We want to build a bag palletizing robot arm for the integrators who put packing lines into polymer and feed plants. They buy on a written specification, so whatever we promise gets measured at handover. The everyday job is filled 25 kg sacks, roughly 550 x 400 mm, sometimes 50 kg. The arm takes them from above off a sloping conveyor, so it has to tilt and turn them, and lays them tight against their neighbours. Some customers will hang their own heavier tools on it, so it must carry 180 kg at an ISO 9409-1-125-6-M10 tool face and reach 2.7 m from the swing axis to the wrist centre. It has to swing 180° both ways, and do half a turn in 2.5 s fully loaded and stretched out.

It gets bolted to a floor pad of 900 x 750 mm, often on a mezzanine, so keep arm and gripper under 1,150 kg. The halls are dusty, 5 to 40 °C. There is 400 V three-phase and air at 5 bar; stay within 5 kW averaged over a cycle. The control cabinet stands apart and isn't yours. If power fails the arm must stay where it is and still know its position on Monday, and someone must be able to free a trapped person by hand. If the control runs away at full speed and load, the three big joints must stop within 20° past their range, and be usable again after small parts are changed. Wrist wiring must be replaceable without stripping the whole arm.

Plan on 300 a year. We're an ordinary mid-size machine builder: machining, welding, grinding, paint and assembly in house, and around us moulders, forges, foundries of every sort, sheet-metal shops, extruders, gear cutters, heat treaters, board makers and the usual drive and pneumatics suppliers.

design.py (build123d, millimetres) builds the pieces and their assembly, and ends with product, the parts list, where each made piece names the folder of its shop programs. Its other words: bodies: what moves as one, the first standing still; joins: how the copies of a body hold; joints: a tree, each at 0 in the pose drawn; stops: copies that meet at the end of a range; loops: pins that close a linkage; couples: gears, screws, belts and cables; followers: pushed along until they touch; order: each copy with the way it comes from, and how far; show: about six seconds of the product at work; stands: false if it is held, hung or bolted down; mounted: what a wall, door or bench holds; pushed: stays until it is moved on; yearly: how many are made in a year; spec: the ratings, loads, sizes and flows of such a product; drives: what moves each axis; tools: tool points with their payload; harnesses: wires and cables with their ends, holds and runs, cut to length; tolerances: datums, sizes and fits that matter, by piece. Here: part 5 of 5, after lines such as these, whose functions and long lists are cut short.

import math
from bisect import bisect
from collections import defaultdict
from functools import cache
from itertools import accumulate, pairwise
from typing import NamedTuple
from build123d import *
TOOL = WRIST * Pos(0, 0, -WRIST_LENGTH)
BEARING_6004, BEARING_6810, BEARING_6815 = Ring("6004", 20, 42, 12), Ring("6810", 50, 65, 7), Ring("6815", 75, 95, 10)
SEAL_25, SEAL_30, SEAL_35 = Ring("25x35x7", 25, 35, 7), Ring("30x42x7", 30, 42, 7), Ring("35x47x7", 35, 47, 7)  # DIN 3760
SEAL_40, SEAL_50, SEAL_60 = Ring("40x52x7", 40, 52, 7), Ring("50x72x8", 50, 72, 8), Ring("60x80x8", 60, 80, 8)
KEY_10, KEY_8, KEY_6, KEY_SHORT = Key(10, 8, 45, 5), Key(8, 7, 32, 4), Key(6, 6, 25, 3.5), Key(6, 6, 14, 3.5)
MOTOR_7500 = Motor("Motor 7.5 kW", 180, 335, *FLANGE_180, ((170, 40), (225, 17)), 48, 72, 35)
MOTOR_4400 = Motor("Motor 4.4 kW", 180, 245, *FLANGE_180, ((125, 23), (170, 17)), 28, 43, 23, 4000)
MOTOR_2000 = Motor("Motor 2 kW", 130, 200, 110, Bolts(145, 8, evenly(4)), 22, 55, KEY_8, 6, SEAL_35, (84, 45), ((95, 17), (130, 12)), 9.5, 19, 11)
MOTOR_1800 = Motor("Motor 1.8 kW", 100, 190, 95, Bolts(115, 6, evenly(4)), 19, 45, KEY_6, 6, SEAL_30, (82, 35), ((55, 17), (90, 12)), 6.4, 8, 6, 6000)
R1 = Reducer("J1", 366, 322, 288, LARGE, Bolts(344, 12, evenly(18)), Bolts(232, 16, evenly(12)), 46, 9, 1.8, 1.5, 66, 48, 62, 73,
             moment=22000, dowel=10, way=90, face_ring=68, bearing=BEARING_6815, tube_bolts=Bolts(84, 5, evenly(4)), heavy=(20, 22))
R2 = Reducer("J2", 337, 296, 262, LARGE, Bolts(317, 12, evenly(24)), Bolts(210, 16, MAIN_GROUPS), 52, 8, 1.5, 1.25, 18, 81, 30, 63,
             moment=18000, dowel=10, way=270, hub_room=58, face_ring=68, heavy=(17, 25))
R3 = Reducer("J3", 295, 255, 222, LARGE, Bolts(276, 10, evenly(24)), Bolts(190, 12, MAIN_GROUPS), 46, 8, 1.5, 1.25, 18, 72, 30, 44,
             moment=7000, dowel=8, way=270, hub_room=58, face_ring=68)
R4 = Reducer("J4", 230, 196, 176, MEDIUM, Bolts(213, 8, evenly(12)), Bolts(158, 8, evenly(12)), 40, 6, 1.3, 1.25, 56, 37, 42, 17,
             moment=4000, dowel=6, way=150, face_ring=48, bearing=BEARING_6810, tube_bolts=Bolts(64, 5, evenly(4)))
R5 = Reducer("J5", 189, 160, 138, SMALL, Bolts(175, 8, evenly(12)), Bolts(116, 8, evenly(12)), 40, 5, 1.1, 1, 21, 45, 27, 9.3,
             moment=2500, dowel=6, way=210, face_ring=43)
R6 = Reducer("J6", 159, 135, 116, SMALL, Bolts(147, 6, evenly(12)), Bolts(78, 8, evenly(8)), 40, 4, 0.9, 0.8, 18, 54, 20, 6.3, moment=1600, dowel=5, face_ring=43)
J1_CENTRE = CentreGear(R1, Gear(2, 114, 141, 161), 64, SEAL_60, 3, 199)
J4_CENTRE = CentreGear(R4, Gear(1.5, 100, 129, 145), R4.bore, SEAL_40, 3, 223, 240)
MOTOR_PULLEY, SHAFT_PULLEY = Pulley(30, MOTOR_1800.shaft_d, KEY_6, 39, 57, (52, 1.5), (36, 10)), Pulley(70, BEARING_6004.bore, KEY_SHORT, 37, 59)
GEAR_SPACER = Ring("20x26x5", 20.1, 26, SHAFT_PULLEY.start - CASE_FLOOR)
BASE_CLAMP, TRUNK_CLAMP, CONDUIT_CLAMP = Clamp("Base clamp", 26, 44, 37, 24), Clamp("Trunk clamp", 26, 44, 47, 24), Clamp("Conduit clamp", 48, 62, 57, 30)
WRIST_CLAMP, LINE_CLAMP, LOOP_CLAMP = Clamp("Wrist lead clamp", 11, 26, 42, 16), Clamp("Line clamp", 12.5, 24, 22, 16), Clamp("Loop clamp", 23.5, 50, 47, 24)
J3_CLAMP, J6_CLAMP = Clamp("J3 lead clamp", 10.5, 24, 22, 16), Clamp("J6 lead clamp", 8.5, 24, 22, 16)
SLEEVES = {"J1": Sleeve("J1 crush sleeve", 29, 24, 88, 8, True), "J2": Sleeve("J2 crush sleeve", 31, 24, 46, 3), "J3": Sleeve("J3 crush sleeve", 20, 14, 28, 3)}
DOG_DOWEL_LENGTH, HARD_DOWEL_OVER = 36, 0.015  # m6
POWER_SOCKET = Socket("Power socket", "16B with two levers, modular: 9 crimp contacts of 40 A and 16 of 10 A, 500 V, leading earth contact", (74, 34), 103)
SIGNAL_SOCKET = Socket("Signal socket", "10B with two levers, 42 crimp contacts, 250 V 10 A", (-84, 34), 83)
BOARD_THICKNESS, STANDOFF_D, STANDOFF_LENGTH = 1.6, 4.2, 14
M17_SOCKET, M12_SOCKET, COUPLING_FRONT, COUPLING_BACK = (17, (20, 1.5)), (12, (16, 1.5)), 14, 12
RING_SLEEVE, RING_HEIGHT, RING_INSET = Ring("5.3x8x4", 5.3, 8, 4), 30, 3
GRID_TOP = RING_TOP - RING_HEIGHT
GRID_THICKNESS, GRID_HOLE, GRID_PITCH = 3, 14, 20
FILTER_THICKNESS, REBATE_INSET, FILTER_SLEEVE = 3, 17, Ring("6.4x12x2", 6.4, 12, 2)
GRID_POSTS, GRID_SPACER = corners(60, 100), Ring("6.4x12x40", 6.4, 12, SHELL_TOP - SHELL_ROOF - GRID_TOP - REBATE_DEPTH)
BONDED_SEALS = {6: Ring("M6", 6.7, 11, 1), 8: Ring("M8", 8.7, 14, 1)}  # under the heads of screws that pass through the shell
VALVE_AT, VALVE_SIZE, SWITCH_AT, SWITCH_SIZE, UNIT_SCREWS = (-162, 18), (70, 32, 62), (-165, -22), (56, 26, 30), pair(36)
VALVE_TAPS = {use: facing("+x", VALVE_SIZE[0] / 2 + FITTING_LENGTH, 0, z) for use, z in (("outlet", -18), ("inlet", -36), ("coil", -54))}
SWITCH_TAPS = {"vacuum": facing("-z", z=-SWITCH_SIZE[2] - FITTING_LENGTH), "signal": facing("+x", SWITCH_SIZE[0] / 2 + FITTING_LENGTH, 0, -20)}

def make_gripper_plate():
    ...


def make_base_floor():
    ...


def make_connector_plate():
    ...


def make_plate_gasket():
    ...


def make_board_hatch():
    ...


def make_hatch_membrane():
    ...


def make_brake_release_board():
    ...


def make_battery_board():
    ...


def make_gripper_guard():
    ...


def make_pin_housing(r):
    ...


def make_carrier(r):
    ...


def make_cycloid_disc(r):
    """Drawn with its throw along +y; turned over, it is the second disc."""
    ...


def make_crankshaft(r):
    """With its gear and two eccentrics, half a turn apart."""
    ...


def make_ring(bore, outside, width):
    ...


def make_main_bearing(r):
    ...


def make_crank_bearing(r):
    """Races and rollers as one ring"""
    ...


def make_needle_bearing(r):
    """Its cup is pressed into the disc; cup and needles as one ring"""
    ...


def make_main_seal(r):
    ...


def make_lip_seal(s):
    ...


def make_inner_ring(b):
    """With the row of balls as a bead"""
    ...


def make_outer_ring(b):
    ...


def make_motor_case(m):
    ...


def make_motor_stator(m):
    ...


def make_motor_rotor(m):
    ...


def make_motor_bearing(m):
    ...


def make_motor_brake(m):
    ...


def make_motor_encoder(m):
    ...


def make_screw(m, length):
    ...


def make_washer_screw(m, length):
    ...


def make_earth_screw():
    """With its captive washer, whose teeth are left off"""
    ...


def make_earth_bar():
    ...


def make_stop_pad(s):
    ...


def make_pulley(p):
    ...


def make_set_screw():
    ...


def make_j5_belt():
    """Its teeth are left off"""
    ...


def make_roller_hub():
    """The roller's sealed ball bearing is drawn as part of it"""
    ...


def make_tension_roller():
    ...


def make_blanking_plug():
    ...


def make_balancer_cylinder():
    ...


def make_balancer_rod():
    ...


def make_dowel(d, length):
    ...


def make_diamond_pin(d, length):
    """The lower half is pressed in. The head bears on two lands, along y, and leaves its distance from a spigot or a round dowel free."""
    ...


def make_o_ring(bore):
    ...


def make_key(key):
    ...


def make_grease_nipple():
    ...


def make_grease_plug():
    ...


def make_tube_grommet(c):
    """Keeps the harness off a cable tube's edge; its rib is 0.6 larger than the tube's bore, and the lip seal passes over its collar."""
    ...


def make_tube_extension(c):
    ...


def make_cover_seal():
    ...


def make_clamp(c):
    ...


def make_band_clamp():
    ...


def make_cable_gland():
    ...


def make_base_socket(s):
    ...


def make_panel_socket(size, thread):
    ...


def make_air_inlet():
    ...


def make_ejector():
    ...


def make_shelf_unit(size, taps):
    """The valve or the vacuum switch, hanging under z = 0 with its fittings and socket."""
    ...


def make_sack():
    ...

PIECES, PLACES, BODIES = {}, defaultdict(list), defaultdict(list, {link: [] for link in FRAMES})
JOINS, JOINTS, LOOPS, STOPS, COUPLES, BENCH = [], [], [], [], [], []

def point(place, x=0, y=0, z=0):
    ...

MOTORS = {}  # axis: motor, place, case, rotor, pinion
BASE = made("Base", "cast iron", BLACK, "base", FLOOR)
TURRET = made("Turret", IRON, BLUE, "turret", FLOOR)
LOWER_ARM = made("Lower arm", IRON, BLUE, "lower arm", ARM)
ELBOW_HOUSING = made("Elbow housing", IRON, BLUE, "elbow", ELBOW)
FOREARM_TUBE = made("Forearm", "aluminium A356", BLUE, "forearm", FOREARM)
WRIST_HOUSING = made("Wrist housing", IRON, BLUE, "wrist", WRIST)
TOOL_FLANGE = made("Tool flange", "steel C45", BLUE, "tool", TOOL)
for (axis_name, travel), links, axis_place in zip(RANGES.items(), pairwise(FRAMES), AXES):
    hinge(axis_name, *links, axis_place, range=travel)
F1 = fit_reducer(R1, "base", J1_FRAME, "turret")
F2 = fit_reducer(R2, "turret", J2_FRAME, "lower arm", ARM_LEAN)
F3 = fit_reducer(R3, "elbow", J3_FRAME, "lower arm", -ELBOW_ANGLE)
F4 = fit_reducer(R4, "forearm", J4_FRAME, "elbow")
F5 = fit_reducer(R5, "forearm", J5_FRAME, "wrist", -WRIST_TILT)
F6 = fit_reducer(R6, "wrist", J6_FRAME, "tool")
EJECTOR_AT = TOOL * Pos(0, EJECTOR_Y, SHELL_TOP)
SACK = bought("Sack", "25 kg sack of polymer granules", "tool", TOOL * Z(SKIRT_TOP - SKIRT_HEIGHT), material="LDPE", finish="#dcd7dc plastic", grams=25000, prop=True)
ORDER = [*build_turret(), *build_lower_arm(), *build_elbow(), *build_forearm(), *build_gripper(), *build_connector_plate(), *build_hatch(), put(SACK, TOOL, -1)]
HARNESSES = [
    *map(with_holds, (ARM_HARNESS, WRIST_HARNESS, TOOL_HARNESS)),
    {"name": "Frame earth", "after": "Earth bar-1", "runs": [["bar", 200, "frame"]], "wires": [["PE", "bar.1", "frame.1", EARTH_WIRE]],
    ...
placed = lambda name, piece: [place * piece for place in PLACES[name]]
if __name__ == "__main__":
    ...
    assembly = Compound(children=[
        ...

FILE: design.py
        *placed("Gripper plate", make_gripper_plate()),  # Gripper plate
        *placed("Gripper guard", make_gripper_guard()),  # Gripper guard
        *placed("Connector plate", make_connector_plate()),  # Connector plate
        *placed("Board hatch", make_board_hatch()),  # Board hatch
        *placed("Base floor", make_base_floor()),  # Base floor
        *placed("Plate gasket", make_plate_gasket()),  # Plate gasket
        *placed("Hatch membrane", make_hatch_membrane()),  # Hatch membrane
        *placed("Brake release board", make_brake_release_board()),  # Brake release board
        *placed("Battery board", make_battery_board()),  # Battery board
        *placed("J1 reducer pin housing", make_pin_housing(R1)),  # J1 reducer pin housing
        *placed("J1 reducer carrier", make_carrier(R1)),  # J1 reducer carrier
        *placed("J1 reducer main seal", make_main_seal(R1)),  # J1 reducer main seal
        *placed("J1 reducer main bearing", make_main_bearing(R1)),  # J1 reducer main bearing
        *placed("J1 reducer crankshaft", make_crankshaft(R1)),  # J1 reducer crankshaft
        *placed("J1 reducer crank bearing", make_crank_bearing(R1)),  # J1 reducer crank bearing
        *placed("J1 reducer cycloid disc", make_cycloid_disc(R1)),  # J1 reducer cycloid disc
        *placed("J1 reducer needle bearing", make_needle_bearing(R1)),  # J1 reducer needle bearing
        *placed("J2 reducer pin housing", make_pin_housing(R2)),  # J2 reducer pin housing
        *placed("J2 reducer carrier", make_carrier(R2)),  # J2 reducer carrier
        *placed("J2 reducer main seal", make_main_seal(R2)),  # J2 reducer main seal
        *placed("J2 reducer main bearing", make_main_bearing(R2)),  # J2 reducer main bearing
        *placed("J2 reducer crankshaft", make_crankshaft(R2)),  # J2 reducer crankshaft
        *placed("J2 reducer crank bearing", make_crank_bearing(R2)),  # J2 reducer crank bearing
        *placed("J2 reducer cycloid disc", make_cycloid_disc(R2)),  # J2 reducer cycloid disc
        *placed("J2 reducer needle bearing", make_needle_bearing(R2)),  # J2 reducer needle bearing
        *placed("J3 reducer pin housing", make_pin_housing(R3)),  # J3 reducer pin housing
        *placed("J3 reducer carrier", make_carrier(R3)),  # J3 reducer carrier
        *placed("J3 reducer main seal", make_main_seal(R3)),  # J3 reducer main seal
        *placed("J3 reducer main bearing", make_main_bearing(R3)),  # J3 reducer main bearing
        *placed("J3 reducer crankshaft", make_crankshaft(R3)),  # J3 reducer crankshaft
        *placed("J3 reducer crank bearing", make_crank_bearing(R3)),  # J3 reducer crank bearing
        *placed("J3 reducer cycloid disc", make_cycloid_disc(R3)),  # J3 reducer cycloid disc
        *placed("J3 reducer needle bearing", make_needle_bearing(R3)),  # J3 reducer needle bearing
        *placed("J4 reducer pin housing", make_pin_housing(R4)),  # J4 reducer pin housing
        *placed("J4 reducer carrier", make_carrier(R4)),  # J4 reducer carrier
        *placed("J4 reducer main seal", make_main_seal(R4)),  # J4 reducer main seal
        *placed("J4 reducer main bearing", make_main_bearing(R4)),  # J4 reducer main bearing
        *placed("J4 reducer crankshaft", make_crankshaft(R4)),  # J4 reducer crankshaft
        *placed("J4 reducer crank bearing", make_crank_bearing(R4)),  # J4 reducer crank bearing
        *placed("J4 reducer cycloid disc", make_cycloid_disc(R4)),  # J4 reducer cycloid disc
        *placed("J4 reducer needle bearing", make_needle_bearing(R4)),  # J4 reducer needle bearing
        *placed("J5 reducer pin housing", make_pin_housing(R5)),  # J5 reducer pin housing
        *placed("J5 reducer carrier", make_carrier(R5)),  # J5 reducer carrier
        *placed("J5 reducer main seal", make_main_seal(R5)),  # J5 reducer main seal
        *placed("J5 reducer main bearing", make_main_bearing(R5)),  # J5 reducer main bearing
        *placed("J5 reducer crankshaft", make_crankshaft(R5)),  # J5 reducer crankshaft
        *placed("J5 reducer crank bearing", make_crank_bearing(R5)),  # J5 reducer crank bearing
        *placed("J5 reducer cycloid disc", make_cycloid_disc(R5)),  # J5 reducer cycloid disc
        *placed("J5 reducer needle bearing", make_needle_bearing(R5)),  # J5 reducer needle bearing
        *placed("J6 reducer pin housing", make_pin_housing(R6)),  # J6 reducer pin housing
        *placed("J6 reducer carrier", make_carrier(R6)),  # J6 reducer carrier
        *placed("J6 reducer main seal", make_main_seal(R6)),  # J6 reducer main seal
        *placed("J6 reducer main bearing", make_main_bearing(R6)),  # J6 reducer main bearing
        *placed("J6 reducer crankshaft", make_crankshaft(R6)),  # J6 reducer crankshaft
        *placed("J6 reducer crank bearing", make_crank_bearing(R6)),  # J6 reducer crank bearing
        *placed("J6 reducer cycloid disc", make_cycloid_disc(R6)),  # J6 reducer cycloid disc
        *placed("J6 reducer needle bearing", make_needle_bearing(R6)),  # J6 reducer needle bearing
        *placed("Motor 4.4 kW case", make_motor_case(MOTOR_4400)),  # Motor 4.4 kW case
        *placed("Motor 4.4 kW rotor", make_motor_rotor(MOTOR_4400)),  # Motor 4.4 kW rotor
        *placed("Motor 4.4 kW stator", make_motor_stator(MOTOR_4400)),  # Motor 4.4 kW stator
        *placed("Motor 4.4 kW brake", make_motor_brake(MOTOR_4400)),  # Motor 4.4 kW brake
        *placed("Motor 4.4 kW encoder", make_motor_encoder(MOTOR_4400)),  # Motor 4.4 kW encoder
        *placed("Motor 4.4 kW bearing", make_motor_bearing(MOTOR_4400)),  # Motor 4.4 kW bearing
        *placed("Motor 7.5 kW case", make_motor_case(MOTOR_7500)),  # Motor 7.5 kW case
        *placed("Motor 7.5 kW rotor", make_motor_rotor(MOTOR_7500)),  # Motor 7.5 kW rotor
        *placed("Motor 7.5 kW stator", make_motor_stator(MOTOR_7500)),  # Motor 7.5 kW stator
        *placed("Motor 7.5 kW brake", make_motor_brake(MOTOR_7500)),  # Motor 7.5 kW brake
        *placed("Motor 7.5 kW encoder", make_motor_encoder(MOTOR_7500)),  # Motor 7.5 kW encoder
        *placed("Motor 7.5 kW bearing", make_motor_bearing(MOTOR_7500)),  # Motor 7.5 kW bearing
        *placed("Motor 2 kW case", make_motor_case(MOTOR_2000)),  # Motor 2 kW case
        *placed("Motor 2 kW rotor", make_motor_rotor(MOTOR_2000)),  # Motor 2 kW rotor
        *placed("Motor 2 kW stator", make_motor_stator(MOTOR_2000)),  # Motor 2 kW stator
        *placed("Motor 2 kW brake", make_motor_brake(MOTOR_2000)),  # Motor 2 kW brake
        *placed("Motor 2 kW encoder", make_motor_encoder(MOTOR_2000)),  # Motor 2 kW encoder
        *placed("Motor 2 kW bearing", make_motor_bearing(MOTOR_2000)),  # Motor 2 kW bearing
        *placed("Motor 1.8 kW case", make_motor_case(MOTOR_1800)),  # Motor 1.8 kW case
        *placed("Motor 1.8 kW rotor", make_motor_rotor(MOTOR_1800)),  # Motor 1.8 kW rotor
        *placed("Motor 1.8 kW stator", make_motor_stator(MOTOR_1800)),  # Motor 1.8 kW stator
        *placed("Motor 1.8 kW brake", make_motor_brake(MOTOR_1800)),  # Motor 1.8 kW brake
        *placed("Motor 1.8 kW encoder", make_motor_encoder(MOTOR_1800)),  # Motor 1.8 kW encoder
        *placed("Motor 1.8 kW bearing", make_motor_bearing(MOTOR_1800)),  # Motor 1.8 kW bearing
        *placed("Balancer cylinder", make_balancer_cylinder()),  # Balancer cylinder
        *placed("Balancer rod", make_balancer_rod()),  # Balancer rod
        *placed("Sack", make_sack()),  # Sack
        *placed("J1 tube grommet", make_tube_grommet(J1_CENTRE)),  # J1 tube grommet
        *placed("Base clamp", make_clamp(BASE_CLAMP)),  # Base clamp
        *placed("Trunk clamp", make_clamp(TRUNK_CLAMP)),  # Trunk clamp
        *placed("Grease nipple", make_grease_nipple()),  # Grease nipple
        *placed("Grease plug", make_grease_plug()),  # Grease plug
        *placed("Stop pad 24", make_stop_pad(SLEEVES["J1"])),  # Stop pad 24
        *placed("Stop pad 14", make_stop_pad(SLEEVES["J3"])),  # Stop pad 14
        *placed("Conduit clamp", make_clamp(CONDUIT_CLAMP)),  # Conduit clamp
        *placed("J4 tube grommet", make_tube_grommet(J4_CENTRE)),  # J4 tube grommet
        *placed("J4 tube extension", make_tube_extension(J4_CENTRE)),  # J4 tube extension
        *placed("Wrist lead clamp", make_clamp(WRIST_CLAMP)),  # Wrist lead clamp
        *placed("Line clamp", make_clamp(LINE_CLAMP)),  # Line clamp
        *placed("J3 lead clamp", make_clamp(J3_CLAMP)),  # J3 lead clamp
        *placed("J6 lead clamp", make_clamp(J6_CLAMP)),  # J6 lead clamp
        *placed("Gear spacer", make_ring(*GEAR_SPACER[1:])),  # Gear spacer
        *placed("J5 motor pulley", make_pulley(MOTOR_PULLEY)),  # J5 motor pulley
        *placed("J5 shaft pulley", make_pulley(SHAFT_PULLEY)),  # J5 shaft pulley
        *placed("Set screw", make_set_screw()),  # Set screw
        *placed("J5 belt", make_j5_belt()),  # J5 belt
        *placed("Roller hub", make_roller_hub()),  # Roller hub
        *placed("Tension roller", make_tension_roller()),  # Tension roller
        *placed("Blanking plug", make_blanking_plug()),  # Blanking plug
        *placed("Cover seal", make_cover_seal()),  # Cover seal
        *placed("Cable gland", make_cable_gland()),  # Cable gland
        *placed("Band clamp", make_band_clamp()),  # Band clamp
        *placed("Loop clamp", make_clamp(LOOP_CLAMP)),  # Loop clamp
        *placed("Ejector", make_ejector()),  # Ejector
        *placed("Air valve", make_shelf_unit(VALVE_SIZE, VALVE_TAPS)),  # Air valve
        *placed("Vacuum switch", make_shelf_unit(SWITCH_SIZE, SWITCH_TAPS)),  # Vacuum switch
        *placed("Bonded washer M8", make_ring(*BONDED_SEALS[8][1:])),  # Bonded washer M8
        *placed("Bonded washer M6", make_ring(*BONDED_SEALS[6][1:])),  # Bonded washer M6
        *placed("Ring sleeve", make_ring(*RING_SLEEVE[1:])),  # Ring sleeve
        *placed("Grid spacer", make_ring(*GRID_SPACER[1:])),  # Grid spacer
        *placed("Filter sleeve", make_ring(*FILTER_SLEEVE[1:])),  # Filter sleeve
        *placed("Power socket", make_base_socket(POWER_SOCKET)),  # Power socket
        *placed("Signal socket", make_base_socket(SIGNAL_SOCKET)),  # Signal socket
        *placed("Air inlet", make_air_inlet()),  # Air inlet
        *placed("Earth screw", make_earth_screw()),  # Earth screw
        *placed("Earth bar", make_earth_bar()),  # Earth bar
        *placed("Panel socket M17", make_panel_socket(*M17_SOCKET)),  # Panel socket M17
        *placed("Panel socket M12", make_panel_socket(*M12_SOCKET)),  # Panel socket M12
        *placed("Washer screw", make_washer_screw(8, 30)),  # Washer screw
        *placed("Standoff", make_ring(3, STANDOFF_D, STANDOFF_LENGTH)),  # Standoff
        *placed("Bearing 6004 inner ring", make_inner_ring(BEARING_6004)),  # Bearing 6004 inner ring
        *placed("Bearing 6004 outer ring", make_outer_ring(BEARING_6004)),  # Bearing 6004 outer ring
        *placed("Bearing 6810 inner ring", make_inner_ring(BEARING_6810)),  # Bearing 6810 inner ring
        *placed("Bearing 6810 outer ring", make_outer_ring(BEARING_6810)),  # Bearing 6810 outer ring
        *placed("Bearing 6815 inner ring", make_inner_ring(BEARING_6815)),  # Bearing 6815 inner ring
        *placed("Bearing 6815 outer ring", make_outer_ring(BEARING_6815)),  # Bearing 6815 outer ring
        *placed("Diamond pin 5x10", make_diamond_pin(5, 10)),  # Diamond pin 5x10
        *placed("Diamond pin 6x12", make_diamond_pin(6, 12)),  # Diamond pin 6x12
        *placed("Diamond pin 6x16", make_diamond_pin(6, 16)),  # Diamond pin 6x16
        *placed("Diamond pin 8x16", make_diamond_pin(8, 16)),  # Diamond pin 8x16
        *placed("Diamond pin 10x20", make_diamond_pin(10, 20)),  # Diamond pin 10x20
        *placed("Diamond pin 10x24", make_diamond_pin(10, 24)),  # Diamond pin 10x24
        *placed("Dowel 6x16", make_dowel(6, 16)),  # Dowel 6x16
        *placed("Dowel 10x36", make_dowel(10 + HARD_DOWEL_OVER, 36)),  # Dowel 10x36
        *placed("Dowel 12x36", make_dowel(12 + HARD_DOWEL_OVER, 36)),  # Dowel 12x36
        *placed("Dowel 20x55", make_dowel(20 + HARD_DOWEL_OVER, 55)),  # Dowel 20x55
        *placed("Key 10x8x45", make_key(KEY_10)),  # Key 10x8x45
        *placed("Key 6x6x14", make_key(KEY_SHORT)),  # Key 6x6x14
        *placed("Key 6x6x25", make_key(KEY_6)),  # Key 6x6x25
        *placed("Key 8x7x32", make_key(KEY_8)),  # Key 8x7x32
        *placed("Lip seal 25", make_lip_seal(SEAL_25)),  # Lip seal 25
        *placed("Lip seal 30", make_lip_seal(SEAL_30)),  # Lip seal 30
        *placed("Lip seal 35", make_lip_seal(SEAL_35)),  # Lip seal 35
        *placed("Lip seal 40", make_lip_seal(SEAL_40)),  # Lip seal 40
        *placed("Lip seal 50", make_lip_seal(SEAL_50)),  # Lip seal 50
        *placed("Lip seal 60", make_lip_seal(SEAL_60)),  # Lip seal 60
        *placed("O ring 8", make_o_ring(8)),  # O ring 8
        *placed("O ring 30", make_o_ring(30)),  # O ring 30
        *placed("O ring 43", make_o_ring(43)),  # O ring 43
        *placed("O ring 48", make_o_ring(48)),  # O ring 48
        *placed("O ring 68", make_o_ring(68)),  # O ring 68
        *placed("O ring 91.8", make_o_ring(91.8)),  # O ring 91.8
        *placed("O ring 106.8", make_o_ring(106.8)),  # O ring 106.8
        *placed("O ring 111.1", make_o_ring(111.1)),  # O ring 111.1
        *placed("O ring 112.8", make_o_ring(112.8)),  # O ring 112.8
        *placed("O ring 131.8", make_o_ring(131.8)),  # O ring 131.8
        *placed("O ring 134.8", make_o_ring(134.8)),  # O ring 134.8
        *placed("O ring 156.8", make_o_ring(156.8)),  # O ring 156.8
        *placed("O ring 172.8", make_o_ring(172.8)),  # O ring 172.8
        *placed("O ring 192.8", make_o_ring(192.8)),  # O ring 192.8
        *placed("O ring 218.8", make_o_ring(218.8)),  # O ring 218.8
        *placed("O ring 251.8", make_o_ring(251.8)),  # O ring 251.8
        *placed("O ring 258.8", make_o_ring(258.8)),  # O ring 258.8
        *placed("O ring 284.8", make_o_ring(284.8)),  # O ring 284.8
        *placed("O ring 292.8", make_o_ring(292.8)),  # O ring 292.8
        *placed("O ring 318.8", make_o_ring(318.8)),  # O ring 318.8
        *placed("Screw M3x8", make_screw(3, 8)),  # Screw M3x8
        *placed("Screw M4x8", make_screw(4, 8)),  # Screw M4x8
        *placed("Screw M4x10", make_screw(4, 10)),  # Screw M4x10
        *placed("Screw M5x10", make_screw(5, 10)),  # Screw M5x10
        *placed("Screw M5x12", make_screw(5, 12)),  # Screw M5x12
        *placed("Screw M5x16", make_screw(5, 16)),  # Screw M5x16
        *placed("Screw M5x20", make_screw(5, 20)),  # Screw M5x20
        *placed("Screw M5x25", make_screw(5, 25)),  # Screw M5x25
        *placed("Screw M5x30", make_screw(5, 30)),  # Screw M5x30
        *placed("Screw M5x35", make_screw(5, 35)),  # Screw M5x35
        *placed("Screw M5x45", make_screw(5, 45)),  # Screw M5x45
        *placed("Screw M5x50", make_screw(5, 50)),  # Screw M5x50
        *placed("Screw M5x55", make_screw(5, 55)),  # Screw M5x55
        *placed("Screw M5x60", make_screw(5, 60)),  # Screw M5x60
        *placed("Screw M5x65", make_screw(5, 65)),  # Screw M5x65
        *placed("Screw M6x12", make_screw(6, 12)),  # Screw M6x12
        *placed("Screw M6x14", make_screw(6, 14)),  # Screw M6x14
        *placed("Screw M6x20", make_screw(6, 20)),  # Screw M6x20
        *placed("Screw M6x25", make_screw(6, 25)),  # Screw M6x25
        *placed("Screw M6x30", make_screw(6, 30)),  # Screw M6x30
        *placed("Screw M6x50", make_screw(6, 50)),  # Screw M6x50
        *placed("Screw M6x55", make_screw(6, 55)),  # Screw M6x55
        *placed("Screw M6x120", make_screw(6, 120)),  # Screw M6x120
        *placed("Screw M8x20", make_screw(8, 20)),  # Screw M8x20
        *placed("Screw M8x25", make_screw(8, 25)),  # Screw M8x25
        *placed("Screw M8x30", make_screw(8, 30)),  # Screw M8x30
        *placed("Screw M8x35", make_screw(8, 35)),  # Screw M8x35
        *placed("Screw M8x40", make_screw(8, 40)),  # Screw M8x40
        *placed("Screw M8x70", make_screw(8, 70)),  # Screw M8x70
        *placed("Screw M8x120", make_screw(8, 120)),  # Screw M8x120
        *placed("Screw M10x30", make_screw(10, 30)),  # Screw M10x30
        *placed("Screw M10x50", make_screw(10, 50)),  # Screw M10x50
        *placed("Screw M10x70", make_screw(10, 70)),  # Screw M10x70
        *placed("Screw M12x35", make_screw(12, 35)),  # Screw M12x35
        *placed("Screw M12x40", make_screw(12, 40)),  # Screw M12x40
        *placed("Screw M12x45", make_screw(12, 45)),  # Screw M12x45
        *placed("Screw M12x50", make_screw(12, 50)),  # Screw M12x50
        *placed("Screw M12x80", make_screw(12, 80)),  # Screw M12x80
        *placed("Screw M12x100", make_screw(12, 100)),  # Screw M12x100
        *placed("Screw M16x50", make_screw(16, 50)),  # Screw M16x50
        *placed("Screw M16x55", make_screw(16, 55)),  # Screw M16x55
        *placed("Screw M16x60", make_screw(16, 60)),  # Screw M16x60
    ])

# Rated and peak torque at the joint in N m, and speed. Overall ratios: 187, 234, 184, 137, 200 and 120, at 80 to 85% efficiency;
# the peaks are the reducers' limits, under three times the motors' rated torque.
# J2's rating is what its reducer bears for its full life, and its drive is set to that: the motor would give 9,500. With 180 kg the arm weighs on J2 with
# 8,850 N m stretched forward and 8,150 stretched backward; the balancer leaves 4,250 and 4,450 of them.
RATINGS = {"J1": (4200, 7800, 125), "J2": (5400, 12200, 115), "J3": (4100, 9300, 125), "J4": (1000, 2400, 182), "J5": (1000, 1950, 175), "J6": (618, 1030, 265)}


def stance(swing, lean, elbow, roll=0, twist=0):
    return {"J1": swing, "J2": lean, "J3": elbow, "J4": roll, "J5": lean + elbow, "J6": twist}


product = {
    "name": "Bag palletizing robot arm",
    "yearly": 300,
    "pieces": PIECES,
    "bodies": BODIES,
    "joins": JOINS,
    # The ranges are the bare arm's; with this gripper the controller stops J5 four degrees early on the way down, and keeps the sack off the turret.
    "joints": JOINTS,
    "loops": LOOPS,
    "stops": STOPS,
    "couples": COUPLES,
    "followers": [{"joint": "swing stop", "between": ["Swing stop-1", "Stop buffer-1"], "pushed": True}],
    "drives": [{"joint": axis, "by": MOTORS[axis][2:4], "rated": rated, "peak": peak, "speed": speed, "brake": True} for axis, (rated, peak, speed) in RATINGS.items()],
    "tools": [{"on": TOOL_FLANGE, "at": point(TOOL), "payload_kg": 180}],
    # Both dowels of the stop block must bear: it is bolted on, and the last reamer goes through block and turret at once
    "tolerances": {"together": [["Turret", "J2 stop block"]]},
    "harnesses": HARNESSES,
    "order": BENCH + ORDER,
    "show": [{"move": stance(30, -38, 10), "seconds": 1}, {"move": stance(30, -10, 18, roll=14), "seconds": 1}, {"move": stance(-155, -25, 25, twist=90), "seconds": 2.4},
             {"move": stance(-155, -65, 28, twist=90), "seconds": 1}, {"move": stance(-155, -20, 20, twist=90), "seconds": 1}, {"move": stance(0, 0, 0), "seconds": 2}],
    "stands": False,
    "mounted": [BASE],
    # The watts are the mean over a cycle. The flow's 0.67 bar is vacuum, given as a pressure
    "spec": {"grams": 1010000, "volts": 400, "watts": 5000, "mates": [[TOOL_FLANGE, "PCD 125"]],
             "flows": [{"of": "air", "bar": 0.67, "in": point(TOOL, z=GRID_TOP - GRID_THICKNESS - 5), "out": point(EJECTOR_AT, z=-3), "bore": 20}]},
}
